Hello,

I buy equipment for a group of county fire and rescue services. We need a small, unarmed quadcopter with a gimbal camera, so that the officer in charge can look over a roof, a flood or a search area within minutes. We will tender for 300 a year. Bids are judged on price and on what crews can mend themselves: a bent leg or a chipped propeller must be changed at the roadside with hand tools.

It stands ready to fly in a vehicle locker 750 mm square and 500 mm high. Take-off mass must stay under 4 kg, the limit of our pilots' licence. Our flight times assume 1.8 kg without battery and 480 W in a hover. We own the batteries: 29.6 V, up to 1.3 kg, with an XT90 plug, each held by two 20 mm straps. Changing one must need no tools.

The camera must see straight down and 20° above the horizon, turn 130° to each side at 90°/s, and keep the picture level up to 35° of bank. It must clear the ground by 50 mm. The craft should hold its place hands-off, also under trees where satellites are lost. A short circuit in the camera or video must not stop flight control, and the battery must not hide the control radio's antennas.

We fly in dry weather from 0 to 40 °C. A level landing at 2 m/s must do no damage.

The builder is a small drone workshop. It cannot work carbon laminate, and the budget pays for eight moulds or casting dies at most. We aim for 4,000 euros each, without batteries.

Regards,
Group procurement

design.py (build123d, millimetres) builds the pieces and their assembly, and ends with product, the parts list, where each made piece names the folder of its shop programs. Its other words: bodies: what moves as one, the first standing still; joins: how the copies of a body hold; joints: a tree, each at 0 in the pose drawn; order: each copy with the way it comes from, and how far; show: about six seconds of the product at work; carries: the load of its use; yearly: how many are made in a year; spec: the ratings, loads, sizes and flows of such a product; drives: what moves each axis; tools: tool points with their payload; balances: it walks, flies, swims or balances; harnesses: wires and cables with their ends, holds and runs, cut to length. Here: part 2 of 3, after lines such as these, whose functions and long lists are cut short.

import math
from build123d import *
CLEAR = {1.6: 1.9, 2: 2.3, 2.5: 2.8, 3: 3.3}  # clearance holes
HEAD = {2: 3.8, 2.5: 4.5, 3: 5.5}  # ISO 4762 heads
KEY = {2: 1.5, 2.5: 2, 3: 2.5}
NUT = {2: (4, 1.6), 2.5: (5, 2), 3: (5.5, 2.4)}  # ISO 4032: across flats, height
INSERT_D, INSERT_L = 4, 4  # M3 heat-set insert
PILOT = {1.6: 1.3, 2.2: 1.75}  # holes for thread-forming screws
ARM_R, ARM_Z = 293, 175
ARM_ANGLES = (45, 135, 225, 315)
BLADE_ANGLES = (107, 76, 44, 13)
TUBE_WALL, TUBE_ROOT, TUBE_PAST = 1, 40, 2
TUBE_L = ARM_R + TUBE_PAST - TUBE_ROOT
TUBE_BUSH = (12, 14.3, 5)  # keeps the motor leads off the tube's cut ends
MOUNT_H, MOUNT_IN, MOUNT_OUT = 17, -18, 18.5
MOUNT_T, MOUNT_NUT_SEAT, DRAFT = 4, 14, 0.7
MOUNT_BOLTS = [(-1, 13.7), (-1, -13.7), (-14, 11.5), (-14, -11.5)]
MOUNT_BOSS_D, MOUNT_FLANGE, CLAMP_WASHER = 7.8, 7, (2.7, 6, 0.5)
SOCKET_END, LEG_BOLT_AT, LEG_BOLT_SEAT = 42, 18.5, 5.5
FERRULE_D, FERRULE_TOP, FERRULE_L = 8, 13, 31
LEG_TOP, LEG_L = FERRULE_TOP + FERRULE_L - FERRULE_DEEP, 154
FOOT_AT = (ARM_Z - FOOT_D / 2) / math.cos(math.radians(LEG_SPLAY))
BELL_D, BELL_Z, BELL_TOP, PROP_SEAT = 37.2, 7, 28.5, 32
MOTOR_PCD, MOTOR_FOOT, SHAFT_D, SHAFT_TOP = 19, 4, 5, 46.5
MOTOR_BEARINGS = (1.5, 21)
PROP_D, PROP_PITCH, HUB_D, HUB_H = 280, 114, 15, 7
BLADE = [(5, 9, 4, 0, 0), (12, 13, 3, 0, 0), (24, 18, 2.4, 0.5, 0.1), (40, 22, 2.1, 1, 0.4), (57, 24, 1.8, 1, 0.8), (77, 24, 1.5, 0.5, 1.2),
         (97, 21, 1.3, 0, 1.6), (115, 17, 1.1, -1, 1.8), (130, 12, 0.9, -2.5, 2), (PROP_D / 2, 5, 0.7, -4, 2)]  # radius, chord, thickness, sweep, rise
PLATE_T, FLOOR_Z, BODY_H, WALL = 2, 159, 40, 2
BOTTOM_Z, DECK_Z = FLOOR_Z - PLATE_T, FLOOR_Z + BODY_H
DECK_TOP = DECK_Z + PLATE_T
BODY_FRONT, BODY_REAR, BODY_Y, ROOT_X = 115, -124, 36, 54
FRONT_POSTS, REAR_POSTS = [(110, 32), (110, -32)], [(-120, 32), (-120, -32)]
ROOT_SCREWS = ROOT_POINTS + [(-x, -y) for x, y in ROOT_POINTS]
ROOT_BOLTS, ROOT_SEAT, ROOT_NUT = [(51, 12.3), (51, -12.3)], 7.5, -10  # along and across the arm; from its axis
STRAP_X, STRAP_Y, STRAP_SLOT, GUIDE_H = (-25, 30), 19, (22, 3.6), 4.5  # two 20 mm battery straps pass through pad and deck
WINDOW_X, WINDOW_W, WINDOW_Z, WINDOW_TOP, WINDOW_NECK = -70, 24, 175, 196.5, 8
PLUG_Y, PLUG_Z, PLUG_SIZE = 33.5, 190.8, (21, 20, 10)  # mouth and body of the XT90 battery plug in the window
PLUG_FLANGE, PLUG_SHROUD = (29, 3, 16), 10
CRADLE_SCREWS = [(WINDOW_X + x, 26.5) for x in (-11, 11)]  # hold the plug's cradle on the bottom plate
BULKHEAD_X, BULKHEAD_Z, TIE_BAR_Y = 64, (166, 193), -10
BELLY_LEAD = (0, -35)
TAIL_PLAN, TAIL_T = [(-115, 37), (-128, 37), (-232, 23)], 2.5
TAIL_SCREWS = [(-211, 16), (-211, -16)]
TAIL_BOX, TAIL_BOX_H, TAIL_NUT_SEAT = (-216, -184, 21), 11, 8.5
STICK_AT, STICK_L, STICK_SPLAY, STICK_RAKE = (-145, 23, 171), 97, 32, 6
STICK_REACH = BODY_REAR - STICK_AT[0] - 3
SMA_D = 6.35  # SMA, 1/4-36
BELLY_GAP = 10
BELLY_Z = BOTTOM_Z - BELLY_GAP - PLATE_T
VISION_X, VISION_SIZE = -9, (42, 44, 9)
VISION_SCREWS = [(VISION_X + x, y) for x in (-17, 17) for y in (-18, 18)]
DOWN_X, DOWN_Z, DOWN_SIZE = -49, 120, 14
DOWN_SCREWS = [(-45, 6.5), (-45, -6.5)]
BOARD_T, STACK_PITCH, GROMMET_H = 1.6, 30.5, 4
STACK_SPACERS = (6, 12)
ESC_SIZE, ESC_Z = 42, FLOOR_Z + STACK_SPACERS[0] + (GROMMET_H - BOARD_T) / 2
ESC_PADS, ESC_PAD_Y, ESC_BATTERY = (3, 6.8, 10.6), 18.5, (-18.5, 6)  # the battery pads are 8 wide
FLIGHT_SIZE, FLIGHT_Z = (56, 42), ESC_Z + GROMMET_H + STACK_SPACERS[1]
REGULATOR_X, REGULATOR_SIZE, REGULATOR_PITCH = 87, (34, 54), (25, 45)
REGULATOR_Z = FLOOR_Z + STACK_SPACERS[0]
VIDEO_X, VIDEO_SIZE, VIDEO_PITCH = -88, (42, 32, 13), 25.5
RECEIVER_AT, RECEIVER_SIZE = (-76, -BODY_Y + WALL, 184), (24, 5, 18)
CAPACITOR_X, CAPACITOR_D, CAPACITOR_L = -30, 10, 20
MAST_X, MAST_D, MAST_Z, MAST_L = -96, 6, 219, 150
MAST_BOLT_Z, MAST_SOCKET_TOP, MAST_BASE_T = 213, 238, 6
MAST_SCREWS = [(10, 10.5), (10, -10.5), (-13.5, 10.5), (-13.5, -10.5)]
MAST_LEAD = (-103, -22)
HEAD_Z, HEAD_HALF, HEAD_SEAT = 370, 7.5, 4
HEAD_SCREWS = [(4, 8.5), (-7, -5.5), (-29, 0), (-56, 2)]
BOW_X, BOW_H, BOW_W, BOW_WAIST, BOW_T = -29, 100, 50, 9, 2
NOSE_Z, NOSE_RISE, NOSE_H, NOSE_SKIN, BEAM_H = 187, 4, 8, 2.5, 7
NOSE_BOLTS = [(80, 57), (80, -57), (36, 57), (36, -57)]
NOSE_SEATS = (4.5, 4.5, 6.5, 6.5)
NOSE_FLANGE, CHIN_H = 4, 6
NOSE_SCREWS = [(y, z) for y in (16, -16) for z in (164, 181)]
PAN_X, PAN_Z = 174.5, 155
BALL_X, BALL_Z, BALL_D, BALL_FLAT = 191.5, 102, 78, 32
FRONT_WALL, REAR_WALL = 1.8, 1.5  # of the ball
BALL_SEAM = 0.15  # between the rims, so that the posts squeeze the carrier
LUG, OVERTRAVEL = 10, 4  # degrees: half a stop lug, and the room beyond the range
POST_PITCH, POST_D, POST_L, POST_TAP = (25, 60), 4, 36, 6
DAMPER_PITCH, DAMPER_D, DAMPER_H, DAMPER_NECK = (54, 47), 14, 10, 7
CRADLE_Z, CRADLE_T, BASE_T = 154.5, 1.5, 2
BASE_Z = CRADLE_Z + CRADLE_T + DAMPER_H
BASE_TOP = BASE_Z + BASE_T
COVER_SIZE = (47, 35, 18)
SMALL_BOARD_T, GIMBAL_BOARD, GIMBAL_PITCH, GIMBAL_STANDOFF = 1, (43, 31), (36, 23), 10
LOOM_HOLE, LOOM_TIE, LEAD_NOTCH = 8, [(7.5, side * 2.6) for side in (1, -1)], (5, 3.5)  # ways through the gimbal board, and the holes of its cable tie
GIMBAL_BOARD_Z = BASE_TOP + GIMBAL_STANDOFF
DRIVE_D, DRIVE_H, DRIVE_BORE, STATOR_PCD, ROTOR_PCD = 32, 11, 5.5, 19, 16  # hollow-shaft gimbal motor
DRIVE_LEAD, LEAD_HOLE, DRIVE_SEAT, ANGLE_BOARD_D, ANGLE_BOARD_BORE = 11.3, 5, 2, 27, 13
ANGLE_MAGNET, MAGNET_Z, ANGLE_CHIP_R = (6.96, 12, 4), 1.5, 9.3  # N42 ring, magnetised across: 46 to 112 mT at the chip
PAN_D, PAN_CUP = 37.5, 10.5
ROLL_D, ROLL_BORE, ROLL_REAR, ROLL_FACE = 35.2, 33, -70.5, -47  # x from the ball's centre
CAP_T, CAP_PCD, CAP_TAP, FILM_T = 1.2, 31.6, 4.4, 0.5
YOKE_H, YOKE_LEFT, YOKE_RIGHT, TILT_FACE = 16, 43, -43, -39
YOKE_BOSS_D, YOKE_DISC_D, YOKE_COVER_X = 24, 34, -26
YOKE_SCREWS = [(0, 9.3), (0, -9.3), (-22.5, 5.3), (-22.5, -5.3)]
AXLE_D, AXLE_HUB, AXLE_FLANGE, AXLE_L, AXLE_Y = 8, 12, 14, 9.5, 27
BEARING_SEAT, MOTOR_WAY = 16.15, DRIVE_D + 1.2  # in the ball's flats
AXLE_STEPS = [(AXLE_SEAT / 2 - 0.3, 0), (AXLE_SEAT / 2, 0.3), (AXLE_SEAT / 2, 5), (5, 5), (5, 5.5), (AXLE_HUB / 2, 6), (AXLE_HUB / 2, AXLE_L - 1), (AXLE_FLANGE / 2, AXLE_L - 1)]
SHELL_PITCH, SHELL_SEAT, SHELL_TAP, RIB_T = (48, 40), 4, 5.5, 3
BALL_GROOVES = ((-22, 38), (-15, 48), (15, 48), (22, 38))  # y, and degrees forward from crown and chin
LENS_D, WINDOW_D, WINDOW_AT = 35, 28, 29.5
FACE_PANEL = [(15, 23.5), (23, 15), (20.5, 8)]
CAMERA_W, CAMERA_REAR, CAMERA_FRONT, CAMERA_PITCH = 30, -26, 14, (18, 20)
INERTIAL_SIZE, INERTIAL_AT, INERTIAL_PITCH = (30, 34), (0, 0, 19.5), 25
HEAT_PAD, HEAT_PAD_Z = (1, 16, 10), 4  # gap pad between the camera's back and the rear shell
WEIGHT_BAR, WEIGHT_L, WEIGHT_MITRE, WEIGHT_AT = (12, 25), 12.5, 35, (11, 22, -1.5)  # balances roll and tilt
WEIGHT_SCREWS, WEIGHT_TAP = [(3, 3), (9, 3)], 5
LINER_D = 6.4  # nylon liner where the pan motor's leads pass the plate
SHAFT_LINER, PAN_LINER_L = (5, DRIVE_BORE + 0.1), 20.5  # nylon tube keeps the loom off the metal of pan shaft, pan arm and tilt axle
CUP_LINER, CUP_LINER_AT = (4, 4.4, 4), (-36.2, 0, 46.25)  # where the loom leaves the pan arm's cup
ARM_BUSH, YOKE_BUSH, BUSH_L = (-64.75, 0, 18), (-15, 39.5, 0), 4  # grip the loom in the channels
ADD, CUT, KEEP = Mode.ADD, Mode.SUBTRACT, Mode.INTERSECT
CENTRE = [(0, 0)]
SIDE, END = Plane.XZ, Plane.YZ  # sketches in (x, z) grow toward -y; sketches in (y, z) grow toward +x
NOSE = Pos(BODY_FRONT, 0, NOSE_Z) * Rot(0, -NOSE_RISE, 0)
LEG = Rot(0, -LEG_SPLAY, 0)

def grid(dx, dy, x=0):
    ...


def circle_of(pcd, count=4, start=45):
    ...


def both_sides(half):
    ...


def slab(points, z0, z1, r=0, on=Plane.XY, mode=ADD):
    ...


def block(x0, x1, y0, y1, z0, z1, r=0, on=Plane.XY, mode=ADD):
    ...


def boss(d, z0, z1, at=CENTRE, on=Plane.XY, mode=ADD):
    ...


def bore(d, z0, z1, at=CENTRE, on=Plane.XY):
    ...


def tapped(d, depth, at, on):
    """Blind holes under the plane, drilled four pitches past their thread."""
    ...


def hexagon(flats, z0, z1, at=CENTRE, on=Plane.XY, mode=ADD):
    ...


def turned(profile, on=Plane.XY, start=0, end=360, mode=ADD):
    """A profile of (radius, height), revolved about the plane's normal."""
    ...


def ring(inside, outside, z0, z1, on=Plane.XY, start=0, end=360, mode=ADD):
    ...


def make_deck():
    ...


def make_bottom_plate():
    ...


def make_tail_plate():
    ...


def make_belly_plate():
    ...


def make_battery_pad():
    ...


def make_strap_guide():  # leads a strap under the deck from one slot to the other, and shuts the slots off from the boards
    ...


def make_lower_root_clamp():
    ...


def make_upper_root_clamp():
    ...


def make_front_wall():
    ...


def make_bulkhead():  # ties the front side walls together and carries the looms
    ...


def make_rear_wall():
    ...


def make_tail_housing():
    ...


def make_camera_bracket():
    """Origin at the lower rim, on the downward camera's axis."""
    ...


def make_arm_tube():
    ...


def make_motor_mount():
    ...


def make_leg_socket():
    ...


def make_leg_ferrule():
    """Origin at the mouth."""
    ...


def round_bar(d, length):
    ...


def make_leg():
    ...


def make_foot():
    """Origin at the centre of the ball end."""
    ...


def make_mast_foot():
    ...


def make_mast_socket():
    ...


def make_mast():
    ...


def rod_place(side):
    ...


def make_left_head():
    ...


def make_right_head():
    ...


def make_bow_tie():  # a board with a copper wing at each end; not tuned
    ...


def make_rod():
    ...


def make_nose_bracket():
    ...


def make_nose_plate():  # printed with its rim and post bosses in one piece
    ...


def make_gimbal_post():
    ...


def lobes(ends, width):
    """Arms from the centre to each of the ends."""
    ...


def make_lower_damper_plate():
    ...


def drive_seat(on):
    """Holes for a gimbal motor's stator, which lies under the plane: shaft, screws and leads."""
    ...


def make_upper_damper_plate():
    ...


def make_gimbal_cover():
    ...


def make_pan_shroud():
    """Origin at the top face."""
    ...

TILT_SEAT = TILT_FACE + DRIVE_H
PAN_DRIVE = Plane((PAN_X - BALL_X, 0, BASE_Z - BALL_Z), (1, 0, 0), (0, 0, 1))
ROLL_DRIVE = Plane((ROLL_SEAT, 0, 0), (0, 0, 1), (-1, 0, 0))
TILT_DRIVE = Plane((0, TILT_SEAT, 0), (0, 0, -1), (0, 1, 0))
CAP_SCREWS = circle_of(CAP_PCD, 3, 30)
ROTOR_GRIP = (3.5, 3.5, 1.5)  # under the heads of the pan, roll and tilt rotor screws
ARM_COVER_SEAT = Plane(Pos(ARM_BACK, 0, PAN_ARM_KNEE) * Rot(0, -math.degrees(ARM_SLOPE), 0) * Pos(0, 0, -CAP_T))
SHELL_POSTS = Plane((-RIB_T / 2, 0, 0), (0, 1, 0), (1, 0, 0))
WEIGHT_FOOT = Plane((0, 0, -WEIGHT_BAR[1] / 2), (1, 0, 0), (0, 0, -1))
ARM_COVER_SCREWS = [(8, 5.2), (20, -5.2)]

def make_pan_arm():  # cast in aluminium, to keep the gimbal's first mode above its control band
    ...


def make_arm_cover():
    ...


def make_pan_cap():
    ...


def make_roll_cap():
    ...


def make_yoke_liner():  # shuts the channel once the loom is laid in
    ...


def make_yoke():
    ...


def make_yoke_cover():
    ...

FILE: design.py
def make_tilt_cap():
    return round_bar(YOKE_DISC_D - 4, FILM_T)


def make_tilt_axle():  # hollow, for a 688 bearing; its brass helps to balance roll
    way = DRIVE_BORE / 2
    with BuildPart() as axle:
        turned([(way, 0.3), (way + 0.3, 0), *AXLE_STEPS, (AXLE_FLANGE / 2, AXLE_L), (way + 1, AXLE_L), (way, AXLE_L - 1)])
    return axle.part


def ball_room(way, wall):
    """The inside of a shell, less its bearing boss and screw bosses; way is 1 at the front"""
    r, (thick, wide, high) = BALL_D / 2, HEAT_PAD
    with BuildPart() as room:
        Sphere(r - wall, rotation=(90, 0, 90 + way * 90))
        block(-r, r, wall - BALL_FLAT, BALL_FLAT - wall, -r, r, mode=KEEP)
        boss(6, way * RIB_T / 2, way * r, grid(*SHELL_PITCH), END, CUT)
        if way > 0:
            boss(21, -BALL_FLAT, -AXLE_Y - 1.3, on=SIDE, mode=CUT)  # short enough to pass the counterweight
            block(WINDOW_AT - 1.2, r, -r, r, -r, r, mode=CUT)
        else:
            block(-r, 0, AXLE_Y, r, -10, 10, mode=CUT)
            block(-wide / 2, wide / 2, HEAT_PAD_Z - high / 2, HEAT_PAD_Z + high / 2, -r, CAMERA_REAR - thick, 1, END, CUT)  # takes the camera's heat
    return room.part


def ball_half(way, wall, rim=0):
    r = BALL_D / 2
    Sphere(r, rotation=(90, 0, 90 + way * 90))
    block(rim, way * r * 2, -BALL_FLAT, BALL_FLAT, -r - 1, r + 1, mode=KEEP)
    add(ball_room(way, wall), mode=CUT)
    for y, sweep in BALL_GROOVES:
        groove = [(math.sqrt(r * r - (y + side) ** 2) + out, y + side) for out, side in ((-0.45, -0.25), (-0.45, 0.25), (0.8, 0.6), (0.8, -0.6))]
        turned(groove, SIDE, 90 - sweep, 270 + sweep, CUT)
    bore(MOTOR_WAY, 25, r, on=SIDE)
    bore(BEARING_SEAT, -r, -AXLE_Y, on=SIDE)  # 688 bearing, bonded
    bore(14, -r, -20, on=SIDE)


def make_front_shell():
    half = both_sides(FACE_PANEL)
    panel = half + [(-y, -z) for y, z in half]
    with BuildPart() as seam:  # groove round the face
        slab(panel, 20, BALL_D / 2, 2, END)
        slab([(0.965 * y, 0.965 * z) for y, z in panel], 20, BALL_D / 2, 2, END, CUT)
        Sphere(BALL_D / 2 - 0.4, rotation=(90, 0, 180), mode=CUT)
    with BuildPart() as shell:
        ball_half(1, FRONT_WALL, BALL_SEAM)
        add(seam.part, mode=CUT)
        for start in (64, 244):  # lips that reach into the rear shell
            ring(BALL_D - 2 * REAR_WALL - 2.4, BALL_D - 2 * REAR_WALL - 0.4, -1.4, BALL_SEAM, END, start, start + 52)
            ring(BALL_D - 2 * REAR_WALL - 2.4, BALL_D - 2 * REAR_WALL, BALL_SEAM, 2, END, start, start + 52)
        turned([(0, 20), (12.5, 20), (12.5, WINDOW_AT), (WINDOW_D / 2 + 0.3, WINDOW_AT), (WINDOW_D / 2 + 0.3, WINDOW_AT + 1.5), (15.5, WINDOW_AT + 1.5),
                (16, WINDOW_AT + 3.5), (LENS_D / 2 - 0.5, WINDOW_AT + 3.5), (LENS_D / 2 + 0.8, 40), (0, 40)], END, mode=CUT)  # stepped lens hood
        ring(18, 23, -BALL_FLAT - 2.6, 0.5 - BALL_FLAT, SIDE, -LUG, LUG)  # tilt stop
        bore(2.5, 0, SHELL_SEAT, grid(*SHELL_PITCH), END)
        bore(4.5, SHELL_SEAT, BALL_D, grid(*SHELL_PITCH), END)
    return shell.part


def rear_shell_body():
    with BuildPart() as shell:
        ball_half(-1, REAR_WALL)
    return shell.part


def make_rear_shell():  # cast in aluminium: it is the camera's heat sink
    with BuildPart() as shell:
        add(rear_shell_body())
        tapped(2, SHELL_TAP, grid(*SHELL_PITCH), SHELL_POSTS)
    return shell.part


def make_camera_carrier():  # a channel round the camera, squeezed between the shells
    half, (x, _, pad) = CAMERA_W / 2, INERTIAL_AT
    pads = [(x, side * INERTIAL_PITCH / 2) for side in (1, -1)]
    shelf, edge = Plane(Pos(WEIGHT_AT) * WEIGHT_FOOT.location), INERTIAL_SIZE[1] / 2 + 0.5
    roof = half + 2.4
    with BuildPart() as carrier:
        block(-14, 14, TILT_SEAT, half, -half - 2, roof)
        block(-27, 27, -23, 23, -RIB_T / 2, RIB_T / 2, 3, END)
        block(-RIB_T, RIB_T, -edge, edge, roof, 24, mode=CUT)
        boss(4.6, roof, pad, pads)
        block(-19, 15, TILT_SEAT + DRIVE_SEAT, 30, -half, half + 0.4, mode=CUT)
        block(-14, -9, half - 1, half + 2.8, -half - 2, roof)  # strap
        block(0, 11, half + 2, half + 4.6, half + 0.4, roof)  # bar for a cable tie
        block(0, 14, half - 1, half + 1.8, -half - 2, -half)
        slab([(0, half + 0.4), (23, half + 0.4), (23, 22), (18, 27), (0, 27)], shelf.origin.Z - 2.5, shelf.origin.Z)  # shelf for the counterweight
        block(-15, 15, half - 2, half + 0.4, -half, half + 0.4, mode=CUT)
        bore(CLEAR[2], 0, 2.5, WEIGHT_SCREWS, shelf)
        drive_seat(TILT_DRIVE)
        block(-LEAD_HOLE / 2, LEAD_HOLE / 2, DRIVE_LEAD, half, 0, DRIVE_SEAT, on=TILT_DRIVE, mode=CUT)
        bore(2.5, -RIB_T, RIB_T, grid(*SHELL_PITCH), END)
        for way in (1, -1):
            bore(6.6, way * RIB_T / 2, way * 25, grid(*SHELL_PITCH), END)
        bore(CLEAR[2], -half - 2, -half, grid(*CAMERA_PITCH))
        bore(PILOT[1.6], half, pad, pads)
    return carrier.part


def make_counterweight():  # brass, opposite the tilt motor and the rear shell
    y, z = WEIGHT_BAR[0] / 2, WEIGHT_BAR[1] / 2
    lean = y * math.tan(math.radians(WEIGHT_MITRE))
    with BuildPart() as weight:
        slab([(0, -y), (WEIGHT_L + lean, -y), (WEIGHT_L - lean, y), (0, y)], -z, z)
        tapped(2, WEIGHT_TAP, WEIGHT_SCREWS, WEIGHT_FOOT)
    return weight.part


# Circuit boards, bare
def board(size, thickness, hole, holes, corner=3):
    with BuildPart() as bare:
        with BuildSketch():
            RectangleRounded(*size, corner)
        extrude(amount=thickness)
        bore(hole, 0, thickness, holes)
    return bare.part


def make_flight_board():
    return board(FLIGHT_SIZE, BOARD_T, 4, grid(STACK_PITCH, STACK_PITCH))  # 30.5 mm stack pattern


def make_regulator_board():
    return board(REGULATOR_SIZE, BOARD_T, 3.2, grid(*REGULATOR_PITCH))


def make_gimbal_board():
    (wide, deep), edge = LEAD_NOTCH, GIMBAL_BOARD[1] / 2
    with BuildPart() as bare:
        add(board(GIMBAL_BOARD, SMALL_BOARD_T, 2.2, grid(*GIMBAL_PITCH) + LOOM_TIE))
        bore(LOOM_HOLE, 0, SMALL_BOARD_T)
        for side in (1, -1):
            block(-wide / 2, wide / 2, side * (edge - deep), side * (edge + deep), 0, SMALL_BOARD_T, 1.5, mode=CUT)
    return bare.part


def make_inertial_board():
    return board(INERTIAL_SIZE, SMALL_BOARD_T, 2.2, [(0, side * INERTIAL_PITCH / 2) for side in (1, -1)], 1.5)


def angle_ring(thickness):
    with BuildPart() as bare:
        ring(ANGLE_BOARD_BORE, ANGLE_BOARD_D, 0, thickness)
        bore(LEAD_HOLE, 0, thickness, [(0, DRIVE_LEAD)])
        block(-LEAD_HOLE / 2, LEAD_HOLE / 2, DRIVE_LEAD, ANGLE_BOARD_D, 0, thickness, mode=CUT)
        bore(2.2, 0, thickness, circle_of(STATOR_PCD))
    return bare.part


def make_angle_board():
    return angle_ring(SMALL_BOARD_T)


def make_board_insulator():  # between an angle board and its seat
    return angle_ring(FILM_T)


# Bought: 3115 outrunner, with its mounting face on z = 0
def make_motor_base():
    with BuildPart() as base:
        extrude(lobes(circle_of(MOTOR_PCD), 6.4), MOTOR_FOOT)
        turned([(0, 0), (7, 0), (7, 9.5), (6.5, 9.5), (6.5, 26), (0, 26)])
        bore(9, 0, 26)
        bore(11, 0, MOTOR_BEARINGS[0] + 5)
        bore(11, MOTOR_BEARINGS[1], 26)
        bore(3, 0, MOTOR_FOOT, circle_of(MOTOR_PCD))
    return base.part


def wound_stator(inside, outside, z0, z1, overhang):
    """Twelve teeth, each with its coil."""
    r = outside / 2
    with BuildPart() as stator:
        ring(inside, inside + 4, z0, z1)
        with Locations((0, 0, (z0 + z1) / 2)):
            with PolarLocations((inside / 2 + r) / 2, 12):
                Box(r - inside / 2 - 1, 1.6, z1 - z0)
            with PolarLocations(r - 0.65, 12):
                Box(0.9, 0.36 * r, z1 - z0)
            with PolarLocations((inside / 2 + r + 1) / 2, 12):
                Box(r - inside / 2 - 3.6, 4.2, z1 - z0 + 2 * overhang)
    return stator.part


def magnet_ring(inside, outside, z0, z1):
    """Fourteen poles in their bed of adhesive."""
    with BuildPart() as magnets:
        ring(inside, outside, z0, z1)
        with Locations((0, 0, (z0 + z1) / 2)):
            with PolarLocations(outside / 2 - 2.3, 14):
                Box(4, 1.2, z1 - z0, mode=CUT)
    return magnets.part


def make_motor_bell():
    r, shaft = BELL_D / 2, SHAFT_D / 2
    with BuildPart() as bell:
        turned([(0, 0.1), (3.4, 0.1), (3.4, 1.45), (shaft, 1.45), (shaft, 26.05), (3.4, 26.05), (3.4, 27), (6, 27), (7, 29), (r - 1, 27.2), (r - 1, BELL_Z), (r - 0.3, BELL_Z), (r, BELL_Z + 0.3),
                (r, BELL_TOP - 0.5), (r - 1, BELL_TOP + 0.4), (7.5, 31), (7, PROP_SEAT), (shaft, PROP_SEAT), (shaft, SHAFT_TOP - 0.5), (2, SHAFT_TOP), (0, SHAFT_TOP)])
        for k in range(6):  # air windows between the spokes
            slab([(8.5, -2.6), (15.6, -6.6), (16.8, 0), (15.6, 6.6), (8.5, 2.6)], 26.5, PROP_SEAT, 1, Plane(Rot(0, 0, 60 * k)), CUT)
    return bell.part


def sleeve(inside, outside, length):
    with BuildPart() as tube:
        ring(inside, outside, 0, length)
    return tube.part


def propeller(hand):
    """Two blades of constant pitch; hand is 1 for one that turns anticlockwise seen from above."""
    with BuildPart() as blade:
        for r, chord, thick, sweep, rise in BLADE:
            angle = min(math.degrees(math.atan(PROP_PITCH / (2 * math.pi * r))), 25)
            with BuildSketch(Plane(Pos(r, hand * sweep, HUB_H / 2 + rise) * Rot(hand * angle, 0, 0) * END.location)):
                with BuildLine():
                    nose, tail = (hand * chord / 2, 0), (-hand * chord / 2, 0)
                    Spline(nose, (hand * 0.35 * chord, 0.55 * thick), (0, 0.7 * thick), (-hand * 0.35 * chord, 0.35 * thick), tail)
                    Spline(nose, (hand * 0.35 * chord, -0.3 * thick), (0, -0.25 * thick), (-hand * 0.35 * chord, -0.15 * thick), tail)
                make_face()
        loft()
    with BuildPart() as prop:
        boss(HUB_D, 0, HUB_H)
        with PolarLocations(0, 2):
            add(blade.part)
        bore(SHAFT_D + 0.05, 0, HUB_H)  # M5 propeller shaft
    return prop.part


def make_propeller_nut():
    with BuildPart() as nut:
        turned([(0, 0), (5.7, 0), (5.7, 0.8), (3.8, 1.8), (3.8, 6), (3.2, 6.8), (0, 6.8)])
        hexagon(8, 0.8, 4.8)
        bore(SHAFT_D, 0, 7)
    return nut.part


# Bought: hollow-shaft gimbal motor, with its stator face on z = 0 and its rotor face below
def make_drive_base():
    with BuildPart() as base:
        turned([(5, 0), (DRIVE_D / 2, 0), (DRIVE_D / 2, -2), (12, -2), (12, -3.2), (6.8, -3.2), (6.8, -7.6), (6, -7.6), (6, -0.5), (5, -0.5)])
        bore(2, -3.2, 0, circle_of(STATOR_PCD))
    return base.part


def make_drive_rotor():
    r, way, top = DRIVE_D / 2, DRIVE_BORE / 2, MAGNET_Z + ANGLE_MAGNET[2]
    with BuildPart() as rotor:
        turned([(way + 0.6, -DRIVE_H), (r - 0.4, -DRIVE_H), (r, 0.4 - DRIVE_H), (r, -2.4), (r - 0.8, -2.4), (r - 0.8, -8.2), (4.2, -8.2), (4.2, -7.55),
                (3.48, -7.55), (3.48, top), (way + 0.3, top), (way, top - 0.3), (way, 0.6 - DRIVE_H)])
        bore(2, -DRIVE_H, -8.2, circle_of(ROTOR_PCD))
    return rotor.part


# Bought: other units
def make_damper():
    """Origin on top of the lower plate."""
    neck, top = DAMPER_NECK / 2, DAMPER_H + BASE_T
    with BuildPart() as damper:
        with BuildSketch(Plane.XZ):
            with BuildLine():
                Polyline((5, 0), (neck, 0), (neck, -CRADLE_T), (5.2, -CRADLE_T), (4.5, -CRADLE_T - 1.2), (2, -CRADLE_T - 1.2), (2, 1))
                ThreePointArc((2, 1), (DAMPER_D / 2 - 1.6, DAMPER_H / 2), (2, DAMPER_H - 1))
                Polyline((2, DAMPER_H - 1), (0, DAMPER_H - 1), (0, top + 13), (1.8, top + 13), (2, top + 4), (5.2, top + 2), (5.2, top), (neck, top), (neck, DAMPER_H), (5, DAMPER_H))
                ThreePointArc((5, DAMPER_H), (DAMPER_D / 2, DAMPER_H / 2), (5, 0))
            make_face()
        revolve(axis=Axis.Z)
    return damper.part


def make_zoom_camera():  # origin at the ball's centre
    half = CAMERA_W / 2
    with BuildPart() as camera:
        block(-half, half, -half, half, CAMERA_REAR, CAMERA_FRONT, 2, END)
        turned([(0, CAMERA_FRONT), (14, CAMERA_FRONT), (14, 27.8), (11.5, 27.8), (10, 26), (0, 26)], END)
        bore(2, -half, 4 - half, grid(*CAMERA_PITCH))
    return camera.part


def make_heat_pad():  # origin on the camera's back
    thick, wide, high = HEAT_PAD
    with BuildPart() as pad:
        block(-thick, 0, -wide / 2, wide / 2, -high / 2, high / 2)
    return pad.part


def make_camera_lens():
    with BuildPart() as lens:
        with BuildSketch(Plane.XZ):
            with BuildLine():
                Polyline((0, 2.6), (0, 0), (9.8, 0), (9.8, 0.6))
                TangentArc((0, 2.6), (9.8, 0.6), tangent=(1, 0))
            make_face()
        revolve(axis=Axis.Z)
    return lens.part


def make_speed_controller():
    with BuildPart() as esc:
        add(board((ESC_SIZE, ESC_SIZE), BOARD_T, 4, grid(STACK_PITCH, STACK_PITCH)))
        for z in (-0.5, BOARD_T + 0.5):
            with Locations((0, 0, z)):
                with GridLocations(5.8, 9.5, 4, 3):
                    Box(5, 6, 1)  # 24 transistors
        block(15.5, 20, -5, 5, BOARD_T, BOARD_T + 3)  # JST SH socket
    return esc.part


def make_capacitor():  # lies on the floor; its legs reach under the speed controller's battery pads
    legs = ESC_Z - FLOOR_Z - CAPACITOR_D / 2
    with BuildPart() as capacitor:
        boss(CAPACITOR_D, -CAPACITOR_L, 0, on=END)
        fillet(capacitor.edges().filter_by(GeomType.CIRCLE), 0.6)
        for side in (1, -1):
            block(-1, ESC_BATTERY[0] - CAPACITOR_X, side * 2.2, side * 3, legs - 0.8, legs)
    return capacitor.part


def make_battery_plug():  # XT90; origin at its mouth
    x, length, z = PLUG_SIZE[0] / 2, PLUG_SIZE[1], PLUG_SIZE[2] / 2
    wide, thick, high = PLUG_FLANGE
    with BuildPart() as plug:
        block(-x, x, -z, z, 0, length, 2, SIDE)
        block(-wide / 2, wide / 2, -high / 2, high / 2, PLUG_SHROUD, PLUG_SHROUD + thick, 2, SIDE)
        block(1 - x, x - 1, 1 - z, z - 1, 0, PLUG_SHROUD, 1.5, SIDE, CUT)
        boss(4.5, 0.5, PLUG_SHROUD, [(5.5, 0), (-5.5, 0)], SIDE)
    return plug.part


def make_video_unit():
    x, y, h = VIDEO_SIZE[0] / 2, VIDEO_SIZE[1] / 2, VIDEO_SIZE[2]
    with BuildPart() as unit:
        block(-x, x, -y, y, 0, h, 2)
        with Locations((0, 0, h)):
            with GridLocations(0, 3.5, 1, 5):
                Box(2 * x, 2, 5, mode=CUT)
        bore(2, 0, 4, grid(VIDEO_PITCH, VIDEO_PITCH))
    return unit.part


def make_receiver():  # origin on its taped face
    x, y, z = RECEIVER_SIZE
    with BuildPart() as unit:
        block(-x / 2, x / 2, -z / 2, z / 2, -y, 0, 1.5, SIDE)
    return unit.part


def make_compass():
    with BuildPart() as unit:
        block(-10, 10, -10, 10, 0, 5, 1)
        block(-9, 9, -9, 9, 5, 8, 2)
    return unit.part


def make_vision_unit():
    """Origin on its top face."""
    x, y, h = VISION_SIZE[0] / 2, VISION_SIZE[1] / 2, VISION_SIZE[2]
    with BuildPart() as unit:
        block(-x, x, -y, y, -h, 0, 2)
        with Locations((0, 0, -h)):
            with GridLocations(0, 4.5, 1, 7):
                Box(2 * x, 2.5, 4, mode=CUT)
        bore(2, -4, 0, [(u - VISION_X, v) for u, v in VISION_SCREWS])
    return unit.part


def make_down_camera():
    half = DOWN_SIZE / 2
    with BuildPart() as camera:
        block(-half, half, -half, half, 3, 10, 1)
        boss(10, 0, 3)
        for side in (1, -1):
            bore(2, side * (half - 4), side * half, [(0, 6)], SIDE)
    return camera.part


def make_antenna_socket():  # SMA bulkhead jack; origin on its shoulder
    with BuildPart() as jack:
        hexagon(8, -2, 0)
        boss(4, -7, -2)
        boss(SMA_D, 0, 10)
    return jack.part


def make_socket_nut():
    with BuildPart() as nut:
        hexagon(8, 0, 2)
        bore(SMA_D, 0, 2)
    return nut.part


def make_stick_antenna():
    """Origin at the knuckle; the SMA plug points along x."""
    with BuildPart() as stick:
        turned([(0, 5), (2.6, 4.6), (3.9, 3), (4.1, -12), (5.2, -26), (5.2, 1 - STICK_L), (4.4, -STICK_L), (0, -STICK_L)], Plane(Rot(0, STICK_RAKE, 0)))
        turned([(0, 0), (2.8, 0), (2.8, 6), (4.5, 7), (4.5, STICK_REACH), (0, STICK_REACH)], END)
        bore(SMA_D, STICK_REACH - 5.6, STICK_REACH, on=END)
    return stick.part


def grommet(bore_d, hole, flange, panel, lip):
    """Origin on the panel's lower face."""
    with BuildPart() as rubber:
        ring(bore_d, flange, -lip, panel + lip)
        ring(hole, flange + 1, 0, panel, mode=CUT)
    return rubber.part


# Bought: fasteners
def cap_screw(d, length):
    with BuildPart() as screw:
        turned([(0, -length), (0.38 * d, -length), (d / 2, 0.12 * d - length), (d / 2, 0), (HEAD[d] / 2, 0), (HEAD[d] / 2, 0.9 * d), (HEAD[d] / 2 - 0.08 * d, d), (0, d)])
        hexagon(KEY[d], 0.45 * d, d, mode=CUT)
    return screw.part


def button_screw(length):
    with BuildPart() as screw:
        turned([(0, -length), (1.15, -length), (1.5, 0.35 - length), (1.5, 0), (2.85, 0), (2.85, 0.25), (2.6, 0.66), (1.95, 1.25), (1.2, 1.65), (0, 1.65)])
        hexagon(2, 0.6, 1.65, mode=CUT)
    return screw.part


def cross_screw(d, length, head, tip=0.8):
    """head: its profile from the shank outward and up; tip: the length of its point, in diameters."""
    top = head[-1][1]
    with BuildPart() as screw:
        turned([(0, -length), (max(0.2, d / 2 - tip * d), -length), (d / 2, tip * d - length), *head, (0, top)])
        with Locations((0, 0, top)):
            Box(d, 0.25 * d, 0.7 * d, mode=CUT)
            Box(0.25 * d, d, 0.7 * d, mode=CUT)
    return screw.part


def hex_nut(d, collar=0):
    flats, high = NUT[d]
    with BuildPart() as nut:
        hexagon(flats, 0, high)
        if collar:
            turned([(0, high), (0.47 * flats, high), (0.4 * flats, high + collar), (0, high + collar)])
        bore(d, 0, high + collar)
    return nut.part


def make_insert():
    with BuildPart() as insert:
        ring(3, INSERT_D, -INSERT_L, 0)
    return insert.part


def hex_standoff(d, length, stud=0):
    with BuildPart() as standoff:
        hexagon(NUT[d][0], 0, length)
        if stud:
            boss(d, length, length + stud)
        bore(d, 0, length - stud / 2)
    return standoff.part


# Places
DOWN, TO_FRONT, TO_REAR, TO_LEFT, TO_RIGHT = Rot(180, 0, 0), Rot(0, 90, 0), Rot(0, -90, 0), Rot(-90, 0, 0), Rot(90, 0, 0)
ROOTS = [Pos(0, 0, ARM_Z) * Rot(0, 0, a) for a in ARM_ANGLES]
TIPS = [root * Pos(ARM_R, 0, 0) for root in ROOTS]
MOTORS = [tip * Pos(0, 0, MOUNT_H) for tip in TIPS]
BELLS = [motor * Rot(0, 0, blade - arm) for motor, blade, arm in zip(MOTORS, BLADE_ANGLES, ARM_ANGLES)]
LEGS = [tip * LEG for tip in TIPS]
FLOOR, BALL, MAST_HEAD = Pos(0, 0, FLOOR_Z), Pos(BALL_X, 0, BALL_Z), Pos(MAST_X, 0, HEAD_Z)
DRIVES = [BALL * drive.location for drive in (PAN_DRIVE, ROLL_DRIVE, TILT_DRIVE)]
STACK, REGULATOR_HOLES = grid(STACK_PITCH, STACK_PITCH), grid(*REGULATOR_PITCH, REGULATOR_X)
GROMMET_LIP = (GROMMET_H - BOARD_T) / 2
COMPASS_AT = (TAIL_BOX[1] - 13, 0, DECK_TOP - TAIL_BOX_H + 1.5)

if __name__ == "__main__":
    m2 = {length: cap_screw(2, length) for length in (4, 5, 6, 8, 10)}
    m3 = {length: cap_screw(3, length) for length in (6, 8, 10, 14, 16, 20, 22, 35)}
    clamp_bolt, clamp_washer, button = cap_screw(2.5, 25), sleeve(*CLAMP_WASHER), button_screw(6)
    tapping = cross_screw(2.2, 9.5, [(1.1, 0), (2.1, 0), (2.1, 1), (1.4, 1.8)])
    flat_screw = cross_screw(1.6, 5, [(0.8, -0.7), (1.5, 0)])
    flat_machine_screw = cross_screw(1.6, 5, [(0.8, -0.7), (1.5, 0)], 0.12)
    pan_screw = cross_screw(1.6, 5, [(0.8, 0), (1.6, 0), (1.6, 0.7), (1, 1.2)])
    m2_nut, clamp_nut, m3_nut, lock_nut = hex_nut(2), hex_nut(2.5, 0.75), hex_nut(3), hex_nut(3, 1.6)
    insert, tube_bush = make_insert(), sleeve(*TUBE_BUSH)
    lower_clamp, upper_clamp, tube, mount, socket = make_lower_root_clamp(), make_upper_root_clamp(), make_arm_tube(), make_motor_mount(), make_leg_socket()
    ferrule, leg, foot, rod, post, damper = make_leg_ferrule(), make_leg(), make_foot(), make_rod(), make_gimbal_post(), make_damper()
    motor_base, motor_stator, motor_bell = make_motor_base(), wound_stator(13, 31, 9.5, 24.5, 2), make_motor_bell()
    motor_magnets, motor_bearing = magnet_ring(31.6, BELL_D - 2, 9.5, 24.5), sleeve(SHAFT_D + 0.04, 11, 5)
    clockwise, anticlockwise, propeller_nut = propeller(-1), propeller(1), make_propeller_nut()
    drive_base, drive_stator, drive_rotor = make_drive_base(), wound_stator(13.6, 27.2, -7.2, -4.2, 0.6), make_drive_rotor()
    drive_magnets, drive_bearing, angle_magnet = magnet_ring(27.8, DRIVE_D - 1.6, -7.6, -3.8), sleeve(7, 12, 3), sleeve(*ANGLE_MAGNET)
    angle_board, jack, jack_nut, stick = make_angle_board(), make_antenna_socket(), make_socket_nut(), make_stick_antenna()
    corner_standoff, belly_standoff, gimbal_standoff = sleeve(3, 5, BODY_H), hex_standoff(3, BELLY_GAP, 6), hex_standoff(2, GIMBAL_STANDOFF)
    short_spacer, long_spacer = hex_standoff(3, STACK_SPACERS[0]), sleeve(3.2, 6, STACK_SPACERS[1])
    board_grommet, lead_grommet = grommet(3, 4, 6, BOARD_T, GROMMET_LIP), grommet(6, 8, 11, PLATE_T, 1.2)
    strap_guide, insulator = make_strap_guide(), make_board_insulator()
    cap_place = BALL * END.offset(ROLL_REAR).location
    cover_place = BALL * SIDE.offset(-YOKE_LEFT).location

    assembly = Compound(children=[
        Pos(0, 0, BOTTOM_Z) * make_bottom_plate(),  # Bottom plate-1
        Pos(0, 0, DECK_Z) * make_deck(),  # Deck-1
        Pos(0, 0, DECK_TOP) * make_battery_pad(),  # Battery pad-1
        *[Pos(x, 0, DECK_Z) * strap_guide for x in STRAP_X],  # Strap guide
        FLOOR * make_front_wall(),  # Front wall-1
        FLOOR * make_rear_wall(),  # Rear wall-1
        FLOOR * Pos(BULKHEAD_X, 0, 0) * make_bulkhead(),  # Bulkhead-1
        *[Pos(0, 0, ARM_Z) * Rot(0, 0, a) * lower_clamp for a in (0, 180)],  # Lower root clamp
        *[Pos(0, 0, ARM_Z) * Rot(0, 0, a) * upper_clamp for a in (0, 180)],  # Upper root clamp
        *[root * Pos(x, y, ROOT_SEAT) * m3[22] for root in ROOTS for x, y in ROOT_BOLTS],  # Root bolt
        *[root * Pos(x, y, ROOT_NUT) * DOWN * lock_nut for root in ROOTS for x, y in ROOT_BOLTS],  # Root nut
        *[Pos(x, y, FLOOR_Z) * DOWN * insert for x, y in ROOT_SCREWS],  # Floor insert
        *[Pos(x, y, DECK_Z) * insert for x, y in ROOT_SCREWS],  # Deck insert
        *[Pos(x, y, DECK_TOP) * m3[6] for x, y in ROOT_SCREWS],  # Deck screw
        *[Pos(x, y, FLOOR_Z) * corner_standoff for x, y in FRONT_POSTS + REAR_POSTS],  # Corner standoff
        *[Pos(x, y, DECK_TOP) * m3[8] for x, y in FRONT_POSTS],  # Corner screw
        *[Pos(x, y, DECK_TOP + TAIL_T) * m3[8] for x, y in REAR_POSTS],  # Corner screw
        *[Pos(x, y, BOTTOM_Z) * DOWN * m3[8] for x, y in REAR_POSTS],  # Corner screw
        *[Pos(x, y, BOTTOM_Z - 3) * DOWN * m3[10] for x, y in FRONT_POSTS],  # Chin screw
        *[Pos(BULKHEAD_X, 0, z) * way * Pos(0, 0, BODY_Y - WALL) * insert for way in (TO_LEFT, TO_RIGHT) for z in BULKHEAD_Z],  # Side insert
        *[Pos(BULKHEAD_X, 0, z) * way * Pos(0, 0, BODY_Y) * button for way in (TO_LEFT, TO_RIGHT) for z in BULKHEAD_Z],  # Side screw
        *[Pos(x, y, FLOOR_Z) * DOWN * insert for x, y in CRADLE_SCREWS],  # Cradle insert
        *[Pos(x, y, BOTTOM_Z) * DOWN * button for x, y in CRADLE_SCREWS],  # Cradle screw

        *[root * Pos(TUBE_ROOT, 0, 0) * TO_FRONT * tube for root in ROOTS],  # Arm tube
        *[root * Pos(r, 0, 0) * TO_FRONT * tube_bush for root in ROOTS for r in (TUBE_ROOT, TUBE_ROOT + TUBE_L - TUBE_BUSH[2])],  # Tube bush
        *[tip * mount for tip in TIPS],  # Motor mount
        *[tip * socket for tip in TIPS],  # Leg socket
        *[tip * Pos(x, y, -MOUNT_FLANGE) * DOWN * clamp_washer for tip in TIPS for x, y in MOUNT_BOLTS],  # Clamp washer
        *[tip * Pos(x, y, -MOUNT_FLANGE - CLAMP_WASHER[2]) * DOWN * clamp_bolt for tip in TIPS for x, y in MOUNT_BOLTS],  # Clamp bolt

        *[tip * Pos(x, y, MOUNT_NUT_SEAT) * clamp_nut for tip in TIPS for x, y in MOUNT_BOLTS],  # Clamp nut
        *[place * Pos(0, 0, -FERRULE_TOP - FERRULE_L) * ferrule for place in LEGS],  # Leg ferrule
        *[place * Pos(0, 0, -LEG_TOP - LEG_L) * leg for place in LEGS],  # Leg
        *[place * Pos(0, 0, -FOOT_AT) * foot for place in LEGS],  # Foot
        *[place * Pos(0, LEG_BOLT_SEAT, -LEG_BOLT_AT) * TO_LEFT * m3[14] for place in LEGS],  # Leg bolt
        *[place * Pos(0, -LEG_BOLT_SEAT, -LEG_BOLT_AT) * TO_RIGHT * m3_nut for place in LEGS],  # Leg nut

        *[place * motor_base for place in MOTORS],  # Motor base
        *[place * motor_stator for place in MOTORS],  # Motor stator
        *[place * Pos(0, 0, z) * motor_bearing for place in MOTORS for z in MOTOR_BEARINGS],  # Motor bearing
        *[place * motor_bell for place in BELLS],  # Motor bell
        *[place * motor_magnets for place in BELLS],  # Motor magnets
        *[place * Pos(x, y, -MOUNT_T) * DOWN * m3[8] for place in MOTORS for x, y in circle_of(MOTOR_PCD)],  # Motor screw
        *[place * Pos(0, 0, PROP_SEAT) * clockwise for place in BELLS[0::2]],  # Clockwise propeller
        *[place * Pos(0, 0, PROP_SEAT) * anticlockwise for place in BELLS[1::2]],  # Anticlockwise propeller
        *[place * Pos(0, 0, PROP_SEAT + HUB_H) * propeller_nut for place in BELLS],  # Propeller nut

        Pos(0, 0, ESC_Z) * make_speed_controller(),  # Speed controller-1
        Pos(CAPACITOR_X, 0, FLOOR_Z + CAPACITOR_D / 2) * make_capacitor(),  # Capacitor-1
        Pos(0, 0, FLIGHT_Z) * make_flight_board(),  # Flight board-1
        Pos(REGULATOR_X, 0, REGULATOR_Z) * make_regulator_board(),  # Regulator board-1
        Pos(WINDOW_X, PLUG_Y, PLUG_Z) * make_battery_plug(),  # Battery plug-1
        Pos(VIDEO_X, 0, FLOOR_Z) * make_video_unit(),  # Video unit-1
        Pos(RECEIVER_AT) * make_receiver(),  # Receiver-1
        *[Pos(x, y, BOTTOM_Z) * DOWN * m3[35] for x, y in STACK],  # Stack screw
        *[Pos(x, y, FLOOR_Z) * short_spacer for x, y in STACK + REGULATOR_HOLES],  # Short spacer
        *[Pos(x, y, ESC_Z + BOARD_T + GROMMET_LIP) * long_spacer for x, y in STACK],  # Long spacer
        *[Pos(x, y, z) * board_grommet for z in (ESC_Z, FLIGHT_Z) for x, y in STACK],  # Board grommet
        *[Pos(x, y, FLIGHT_Z + BOARD_T + GROMMET_LIP) * lock_nut for x, y in STACK],  # Stack nut
        *[Pos(x, y, BOTTOM_Z) * DOWN * m3[14] for x, y in REGULATOR_HOLES],  # Regulator screw
        *[Pos(x, y, REGULATOR_Z + BOARD_T) * lock_nut for x, y in REGULATOR_HOLES],  # Regulator nut
        *[Pos(x, y, BOTTOM_Z) * DOWN * m2[5] for x, y in grid(VIDEO_PITCH, VIDEO_PITCH, VIDEO_X)],  # Video screw
        Pos(*BELLY_LEAD, BOTTOM_Z) * lead_grommet,  # Lead grommet-1
        Pos(*MAST_LEAD, DECK_Z) * lead_grommet,  # Lead grommet-2

        Pos(0, 0, DECK_TOP) * make_tail_plate(),  # Tail plate-1
        Pos(0, 0, DECK_TOP - TAIL_BOX_H) * make_tail_housing(),  # Tail housing-1
        Pos(COMPASS_AT) * make_compass(),  # Compass-1
        *[Pos(x, y, DECK_TOP + TAIL_T) * m3[10] for x, y in TAIL_SCREWS],  # Tail screw
        *[Pos(x, y, DECK_TOP - TAIL_BOX_H + TAIL_NUT_SEAT) * DOWN * Rot(0, 0, 90) * m3_nut for x, y in TAIL_SCREWS],  # Tail nut
        *[Pos(BODY_REAR + WALL, side * STICK_AT[1], STICK_AT[2]) * TO_REAR * jack for side in (1, -1)],  # Antenna socket
        *[Pos(BODY_REAR, side * STICK_AT[1], STICK_AT[2]) * TO_REAR * jack_nut for side in (1, -1)],  # Socket nut
        *[Pos(STICK_AT[0], side * STICK_AT[1], STICK_AT[2]) * Rot(side * STICK_SPLAY, 0, 0) * stick for side in (1, -1)],  # Stick antenna

        Pos(0, 0, BELLY_Z) * make_belly_plate(),  # Belly plate-1
        Pos(VISION_X, 0, BELLY_Z) * make_vision_unit(),  # Vision unit-1
        Pos(DOWN_X, 0, DOWN_Z) * make_camera_bracket(),  # Camera bracket-1
        Pos(DOWN_X, 0, DOWN_Z) * make_down_camera(),  # Down camera-1
        *[Pos(x, y, BELLY_Z + PLATE_T) * belly_standoff for x, y in ROOT_SCREWS],  # Belly standoff
        *[Pos(x, y, BELLY_Z) * DOWN * button for x, y in ROOT_SCREWS],  # Belly screw
        *[Pos(x, y, BELLY_Z + PLATE_T) * m2[5] for x, y in VISION_SCREWS],  # Vision screw
        *[Pos(x, y, BELLY_Z + PLATE_T) * tapping for x, y in DOWN_SCREWS],  # Bracket screw
        *[Pos(DOWN_X, 0, DOWN_Z + 6) * way * Pos(0, 0, 8.5) * m2[4] for way in (TO_LEFT, TO_RIGHT)],  # Down camera screw

        Pos(MAST_X, 0, DECK_TOP) * make_mast_foot(),  # Mast foot-1
        Pos(MAST_X, 0, DECK_TOP) * make_mast_socket(),  # Mast socket-1
        Pos(MAST_X, 0, MAST_Z) * make_mast(),  # Mast-1
        MAST_HEAD * make_left_head(),  # Left head-1
        MAST_HEAD * make_right_head(),  # Right head-1
        MAST_HEAD * Pos(BOW_X, BOW_T / 2, 0) * TO_RIGHT * Rot(0, 0, 90) * make_bow_tie(),  # Bow tie-1
        MAST_HEAD * rod_place(1) * rod,  # Yellow rod-1
        MAST_HEAD * rod_place(-1) * rod,  # Blue rod-1
        Pos(MAST_X, 7.5, MAST_BOLT_Z) * TO_LEFT * m3[20],  # Mast bolt-1
        *[Pos(MAST_X + x, y, DECK_TOP + MAST_BASE_T) * m3[14] for x, y in MAST_SCREWS],  # Mast screw
        *[Pos(MAST_X + x, y, DECK_Z) * DOWN * lock_nut for x, y in MAST_SCREWS],  # Mast nut
        Pos(MAST_X, -7.5, MAST_BOLT_Z) * TO_RIGHT * lock_nut,  # Mast nut-5
        *[MAST_HEAD * Pos(x, HEAD_SEAT, z) * TO_LEFT * m2[10] for x, z in HEAD_SCREWS],  # Head screw
        *[MAST_HEAD * Pos(x, -HEAD_SEAT, z) * TO_RIGHT * m2_nut for x, z in HEAD_SCREWS],  # Head nut

        Pos(BODY_FRONT, 0, NOSE_Z) * make_nose_bracket(),  # Nose bracket-1
        Pos(BODY_FRONT, 0, NOSE_Z) * make_nose_plate(),  # Nose plate-1
        *[Pos(BODY_FRONT, y, z) * TO_FRONT * insert for y, z in NOSE_SCREWS],  # Nose insert
        *[Pos(BODY_FRONT + NOSE_FLANGE, y, z) * TO_FRONT * m3[8] for y, z in NOSE_SCREWS],  # Nose screw
        *[NOSE * Pos(*bolt, NOSE_SEATS[0]) * m3[16] for bolt in NOSE_BOLTS[:2]],  # Front nose bolt
        *[NOSE * Pos(*bolt, NOSE_SEATS[2]) * m3[20] for bolt in NOSE_BOLTS[2:]],  # Rear nose bolt
        *[NOSE * Pos(*bolt, -BEAM_H) * DOWN * lock_nut for bolt in NOSE_BOLTS],  # Nose nut

        Pos(PAN_X, 0, CRADLE_Z) * make_lower_damper_plate(),  # Lower damper plate-1
        Pos(PAN_X, 0, BASE_Z) * make_upper_damper_plate(),  # Upper damper plate-1
        Pos(PAN_X, DRIVE_LEAD, BASE_Z) * sleeve(LEAD_HOLE, LINER_D, BASE_T),  # Lead liner-1
        Pos(PAN_X, 0, BASE_Z) * make_pan_shroud(),  # Pan shroud-1
        Pos(PAN_X, 0, BASE_TOP) * make_gimbal_cover(),  # Gimbal cover-1
        Pos(PAN_X, 0, GIMBAL_BOARD_Z) * make_gimbal_board(),  # Gimbal board-1
        *[Pos(x, y, CRADLE_Z + CRADLE_T) * post for x, y in grid(*POST_PITCH, PAN_X)],  # Gimbal post
        *[Pos(x, y, CRADLE_Z) * DOWN * m2[6] for x, y in grid(*POST_PITCH, PAN_X)],  # Lower post screw
        *[Pos(x, y, CRADLE_Z + CRADLE_T + POST_L + 3.5) * m2[8] for x, y in grid(*POST_PITCH, PAN_X)],  # Upper post screw
        *[Pos(x, y, CRADLE_Z + CRADLE_T) * damper for x, y in grid(*DAMPER_PITCH, PAN_X)],  # Damper
        *[Pos(x, y, BASE_TOP) * gimbal_standoff for x, y in grid(*GIMBAL_PITCH, PAN_X)],  # Gimbal standoff
        *[Pos(x, y, BASE_Z - 2) * DOWN * m2[8] for x, y in grid(*GIMBAL_PITCH, PAN_X)],  # Shroud screw
        *[Pos(x, y, BASE_TOP + COVER_SIZE[2]) * m2[10] for x, y in grid(*GIMBAL_PITCH, PAN_X)],  # Cover screw

        *[drive * drive_base for drive in DRIVES],  # Gimbal motor base
        *[drive * drive_stator for drive in DRIVES],  # Gimbal motor stator
        *[drive * Pos(0, 0, z) * drive_bearing for drive in DRIVES for z in (-7.5, -3.5)],  # Gimbal motor bearing
        *[drive * drive_rotor for drive in DRIVES],  # Gimbal motor rotor
        *[drive * drive_magnets for drive in DRIVES],  # Gimbal motor magnets
        *[drive * Pos(0, 0, MAGNET_Z) * angle_magnet for drive in DRIVES],  # Angle magnet
        *[drive * Pos(0, 0, DRIVE_SEAT) * insulator for drive in DRIVES],  # Board insulator
        *[drive * Pos(0, 0, DRIVE_SEAT + FILM_T) * angle_board for drive in DRIVES],  # Angle board
        *[drive * Pos(x, y, DRIVE_SEAT + FILM_T + SMALL_BOARD_T) * m2[6] for drive in DRIVES for x, y in circle_of(STATOR_PCD)],  # Stator screw
        *[DRIVES[0] * Pos(x, y, -DRIVE_H - ROTOR_GRIP[0]) * DOWN * m2[6] for x, y in circle_of(ROTOR_PCD)],  # Pan screw
        *[DRIVES[1] * Pos(x, y, -DRIVE_H - ROTOR_GRIP[1]) * DOWN * m2[6] for x, y in circle_of(ROTOR_PCD)],  # Roll screw
        *[DRIVES[2] * Pos(x, y, -DRIVE_H - ROTOR_GRIP[2]) * DOWN * m2[4] for x, y in circle_of(ROTOR_PCD)],  # Tilt screw

        BALL * make_pan_arm(),  # Pan arm-1
        DRIVES[0] * Pos(0, 0, MAGNET_Z + ANGLE_MAGNET[2] - PAN_LINER_L) * sleeve(*SHAFT_LINER, PAN_LINER_L),  # Pan liner-1
        BALL * Pos(CUP_LINER_AT) * TO_FRONT * sleeve(*CUP_LINER),  # Cup liner-1
        BALL * make_arm_cover(),  # Arm cover-1
        Pos(PAN_X, 0, PAN_Z - PAN_CUP) * make_pan_cap(),  # Pan cap-1
        BALL * Pos(ARM_BUSH) * Pos(0, 0, -BUSH_L / 2) * sleeve(2.6, 5.6, BUSH_L),  # Arm bush-1
        BALL * Pos(YOKE_BUSH) * TO_FRONT * Pos(0, 0, -BUSH_L / 2) * sleeve(1.8, 4.8, BUSH_L),  # Yoke bush-1
        cap_place * make_roll_cap(),  # Roll cap-1
        *[cap_place * Pos(x, y, 0) * DOWN * flat_machine_screw for x, y in CAP_SCREWS],  # Cap screw
        *[BALL * ARM_COVER_SEAT.location * Pos(x, y, CAP_T) * flat_machine_screw for x, y in ARM_COVER_SCREWS],  # Cap screw
        BALL * make_yoke(),  # Yoke-1
        BALL * make_yoke_liner(),  # Yoke liner-1
        cover_place * make_yoke_cover(),  # Yoke cover-1
        *[cover_place * Pos(x, y, 0) * DOWN * flat_screw for x, y in YOKE_SCREWS],  # Yoke screw
        BALL * Pos(0, YOKE_RIGHT, 0) * TO_LEFT * make_tilt_cap(),  # Tilt cap-1
        BALL * Pos(0, AXLE_Y, 0) * TO_LEFT * make_tilt_axle(),  # Tilt axle-1
        BALL * Pos(0, AXLE_Y - 0.5, 0) * TO_LEFT * sleeve(*SHAFT_LINER, AXLE_L),  # Axle liner-1
        BALL * Pos(0, AXLE_Y, 0) * TO_LEFT * sleeve(AXLE_D, 10.6, 5),  # Tilt bearing inner ring-1
        BALL * Pos(0, AXLE_Y, 0) * TO_LEFT * sleeve(10.8, 16, 5),  # Tilt bearing outer ring-1
        BALL * make_front_shell(),  # Front shell-1
        BALL * make_rear_shell(),  # Rear shell-1
        BALL * make_camera_carrier(),  # Camera carrier-1
        BALL * make_zoom_camera(),  # Zoom camera-1
        BALL * Pos(CAMERA_REAR, 0, HEAT_PAD_Z) * make_heat_pad(),  # Heat pad-1
        BALL * Pos(WEIGHT_AT) * make_counterweight(),  # Counterweight-1
        *[BALL * Pos(WEIGHT_AT) * WEIGHT_FOOT.location * Pos(x, y, 2.5) * m2[6] for x, y in WEIGHT_SCREWS],  # Weight screw
        BALL * Pos(26, 0, 0) * TO_FRONT * make_camera_lens(),  # Camera lens-1
        BALL * Pos(WINDOW_AT, 0, 0) * TO_FRONT * round_bar(WINDOW_D, 1),  # Window-1
        BALL * Pos(INERTIAL_AT) * make_inertial_board(),  # Inertial board-1
        *[BALL * Pos(INERTIAL_AT) * Pos(0, side * INERTIAL_PITCH / 2, SMALL_BOARD_T) * pan_screw for side in (1, -1)],  # Inertial screw
        *[BALL * Pos(x, y, -CAMERA_W / 2 - 2) * DOWN * m2[5] for x, y in grid(*CAMERA_PITCH)],  # Camera screw
        *[BALL * Pos(SHELL_SEAT, y, z) * TO_FRONT * m2[10] for y, z in grid(*SHELL_PITCH)],  # Shell screw
    ])


def each(name, count, first=1):
    return [f"{name}-{k}" for k in range(first, first + count)]


def made(name, material, finish):
    return {name: {"folder": name.lower().replace(" ", "_"), "material": material, "finish": finish}}


def standard(size, finish, *names, **more):
    return {name: {"bought": size, "finish": finish, **more} for name in names}


def unit(name, material, finish, grams, threads=None):
    return {"bought": name, "material": material, "finish": finish, "grams": grams, **({"threads": threads} if threads else {})}


def thread(d, pitch, z0, z1, at=CENTRE, on=Plane.XY, male=False):
    return [{"male": male, "d": d, "pitch": pitch, "from": point(on.location, x, y, z0), "to": point(on.location, x, y, z1)} for x, y in at]


def point(place, x, y, z):
    return [round(v, 2) for v in (place * Pos(x, y, z)).position]


def heading(place, x, y, z):
    return [round(v, 4) for v in ((place * Pos(x, y, z)).position - place.position).normalized()]


def put(names, way=None, travel=40):
    return {"put": [names] if isinstance(names, str) else names, **({"from": way, "travel": travel} if way else {})}


def group(name, *steps):
    return {"group": name, "steps": list(steps)}


NYLON, CARBON, BLACK_METAL, STEEL, BLACK_STEEL = "#2b2b2d plastic", "#232325 plastic", "black anodised", "stainless steel", "blackened steel"
MOTOR = "brushless outrunner motor 3115, 640 KV, 8S, shaft 5"
GIMBAL_MOTOR = "brushless gimbal motor 32 x 11, 12 V, hollow shaft with 12 x 4 sensor magnet, flying leads"
CAMERA = "10x zoom camera module, 1280 x 720 on coax, serial control, 12 V 3 W"
PRINTED = ("Front wall", "Rear wall", "Bulkhead", "Leg socket", "Tail housing", "Camera bracket",
           "Mast foot", "Mast socket", "Left head", "Right head", "Nose bracket", "Nose plate", "Pan shroud", "Gimbal cover", "Arm cover", "Roll cap",
           "Yoke", "Yoke cover", "Yoke liner", "Front shell", "Camera carrier", "Strap guide")

PIECES = {
    **{name: made(name, "PA12", NYLON)[name] for name in PRINTED},
    **{name: made(name, "PA6-GF30", NYLON)[name] for name in ("Lower root clamp", "Upper root clamp", "Motor mount")},
    **{name: made(name, "phenolic laminate", CARBON)[name] for name in ("Deck", "Tail plate", "Belly plate")},
    **made("Bow tie", "FR4", CARBON),
    **{name: made(name, "aluminium 7075-T6", BLACK_METAL)[name] for name in ("Arm tube", "Leg", "Mast")},
    **{name: made(name, "aluminium A356", "#2b2b2d paint")[name] for name in ("Pan arm", "Rear shell")},
    **{name: made(name, "brass C360", "brass")[name] for name in ("Counterweight", "Tilt axle")},
    **{name: made(name, "FR4", "green plastic")[name] for name in ("Flight board", "Regulator board", "Gimbal board", "Angle board", "Inertial board")},
    **{name: made(name, "aluminium 5052-H32", BLACK_METAL)[name] for name in ("Lower damper plate", "Upper damper plate")},
    **made("Bottom plate", "aluminium 5052-H32", "aluminium"),
    **made("Leg ferrule", "aluminium 6061-T6", "aluminium"),
    **made("Gimbal post", "aluminium 6061-T6", BLACK_METAL),
    **made("Foot", "rubber EPDM", "black rubber"),
    **made("Battery pad", "foam", "#3a3638 rubber"),
    **{name: made(name, "PC", NYLON)[name] for name in ("Tilt cap", "Pan cap", "Board insulator")},
    "Yellow rod": {"folder": "rod", "material": "spring steel", "finish": "#f2b21c paint"},
    "Blue rod": {"folder": "rod", "material": "spring steel", "finish": "#1d6a96 paint"},
    "Motor base": unit(MOTOR, "aluminium 7075", BLACK_METAL, 11, thread(3, 0.5, 0, MOTOR_FOOT, circle_of(MOTOR_PCD))),
    "Motor stator": unit(MOTOR, "copper on silicon steel", "copper", 49),
    "Motor bearing": unit(MOTOR, "bearing steel", "steel", 2),
    "Motor bell": unit(MOTOR, "aluminium and steel", BLACK_METAL, 31, thread(SHAFT_D, 0.8, PROP_SEAT, SHAFT_TOP, male=True)),
    "Motor magnets": unit(MOTOR, "neodymium", "nickel", 17),
    "Clockwise propeller": unit("two-blade propeller 11 x 4.5, clockwise", "PA6-GF30", NYLON, 14),
    "Anticlockwise propeller": unit("two-blade propeller 11 x 4.5, anticlockwise", "PA6-GF30", NYLON, 14),
    "Propeller nut": unit("flanged lock nut M5 with nylon insert, self-locking", "steel", BLACK_STEEL, 2, thread(SHAFT_D, 0.8, 0, 5)),
    "Gimbal motor base": unit(GIMBAL_MOTOR, "aluminium", BLACK_METAL, 5, thread(2, 0.4, 0, -3.2, circle_of(STATOR_PCD))),
    "Gimbal motor stator": unit(GIMBAL_MOTOR, "copper on silicon steel", "copper", 11),
    "Gimbal motor bearing": unit(GIMBAL_MOTOR, "bearing steel", "steel", 1.3),
    "Gimbal motor rotor": unit(GIMBAL_MOTOR, "aluminium and steel", BLACK_METAL, 10, thread(2, 0.4, -DRIVE_H, -8.2, circle_of(ROTOR_PCD))),
    "Gimbal motor magnets": unit(GIMBAL_MOTOR, "neodymium", "nickel", 3),
    "Angle magnet": unit(GIMBAL_MOTOR, "neodymium", "nickel", 2.2),
    "Heat pad": unit("self-adhesive thermal gap pad 16 x 10, 6 W/mK, 1.5 thick, squeezed to 1", "silicone", "grey rubber", 0.6),
    "Zoom camera": unit(CAMERA, "aluminium and glass", "black plastic", 72, thread(2, 0.4, -CAMERA_W / 2, 4 - CAMERA_W / 2, grid(*CAMERA_PITCH))),
    "Camera lens": unit(CAMERA, "glass", "#b99a9c plastic", 2),
    "Window": unit("coated glass window 28 x 1", "glass", "clear", 1.5),
    "Damper": unit("gimbal damper ball 14 x 10, 200 g, with pull tail", "silicone", "black rubber", 1.3),
    "Speed controller": unit("four-channel brushless speed controller, 8S, 4 x 60 A, with current sensor", "FR4", "black plastic", 24),
    "Capacitor": unit("electrolytic capacitor 470 uF 50 V", "aluminium", "black plastic", 3),
    "Battery plug": unit("XT90 panel plug, male, with flange", "PA6 and brass", "black plastic", 9),
    "Video unit": unit("digital video downlink unit, 12 V 8 W", "aluminium", BLACK_METAL, 42, thread(2, 0.4, 0, 4, grid(VIDEO_PITCH, VIDEO_PITCH))),
    "Receiver": unit("radio control receiver, 5 V 0.5 W", "FR4", "black plastic", 5),
    "Compass": unit("position and compass module, 5 V 0.3 W", "FR4 and ceramic", "#c9b79a plastic", 9),
    "Vision unit": unit("visual positioning unit, 5 V 3 W", "aluminium", BLACK_METAL, 32, thread(2, 0.4, 0, -4, [(x - VISION_X, y) for x, y in VISION_SCREWS])),
    "Down camera": unit("nano camera 14 x 14, 5 V 0.5 W", "aluminium and glass", "black plastic", 4, thread(2, 0.4, 7, 3, [(0, 6)], SIDE) + thread(2, 0.4, -7, -3, [(0, 6)], SIDE)),
    "Antenna socket": unit("SMA bulkhead jack", "brass", "brass", 3, thread(SMA_D, 0.7, 0, 10, male=True)),
    "Socket nut": unit("SMA panel nut 1/4-36", "brass", "brass", 0.4, thread(SMA_D, 0.7, 0, 2)),
    "Stick antenna": unit("stick antenna with right-angle SMA plug", "ABS and brass", NYLON, 12, thread(SMA_D, 0.7, STICK_REACH, STICK_REACH - 5, on=END)),
    "Corner standoff": unit("aluminium round standoff M3 x 40, outside 5", "aluminium", BLACK_METAL, 1.6, thread(3, 0.5, 0, 10) + thread(3, 0.5, BODY_H, BODY_H - 10)),
    "Belly standoff": unit("brass pillar M3 x 10 with a 6 mm stud", "brass", "brass", 2.1,
                           thread(3, 0.5, 0, 7) + thread(3, 0.5, BELLY_GAP, BELLY_GAP + 6, male=True)),
    "Gimbal standoff": unit("brass pillar M2 x 10, tapped through", "brass", "brass", 0.9, thread(2, 0.4, 0, GIMBAL_STANDOFF)),
    "Short spacer": unit("aluminium pillar M3 x 6, tapped through", "aluminium", "aluminium", 0.3, thread(3, 0.5, 0, STACK_SPACERS[0])),
    "Long spacer": unit("nylon round spacer M3 x 12, plain, outside 6", "PA6", "black plastic", 0.3),
    "Board grommet": unit("silicone stack grommet M3, for a 4 mm hole", "silicone", "yellow rubber", 0.1),
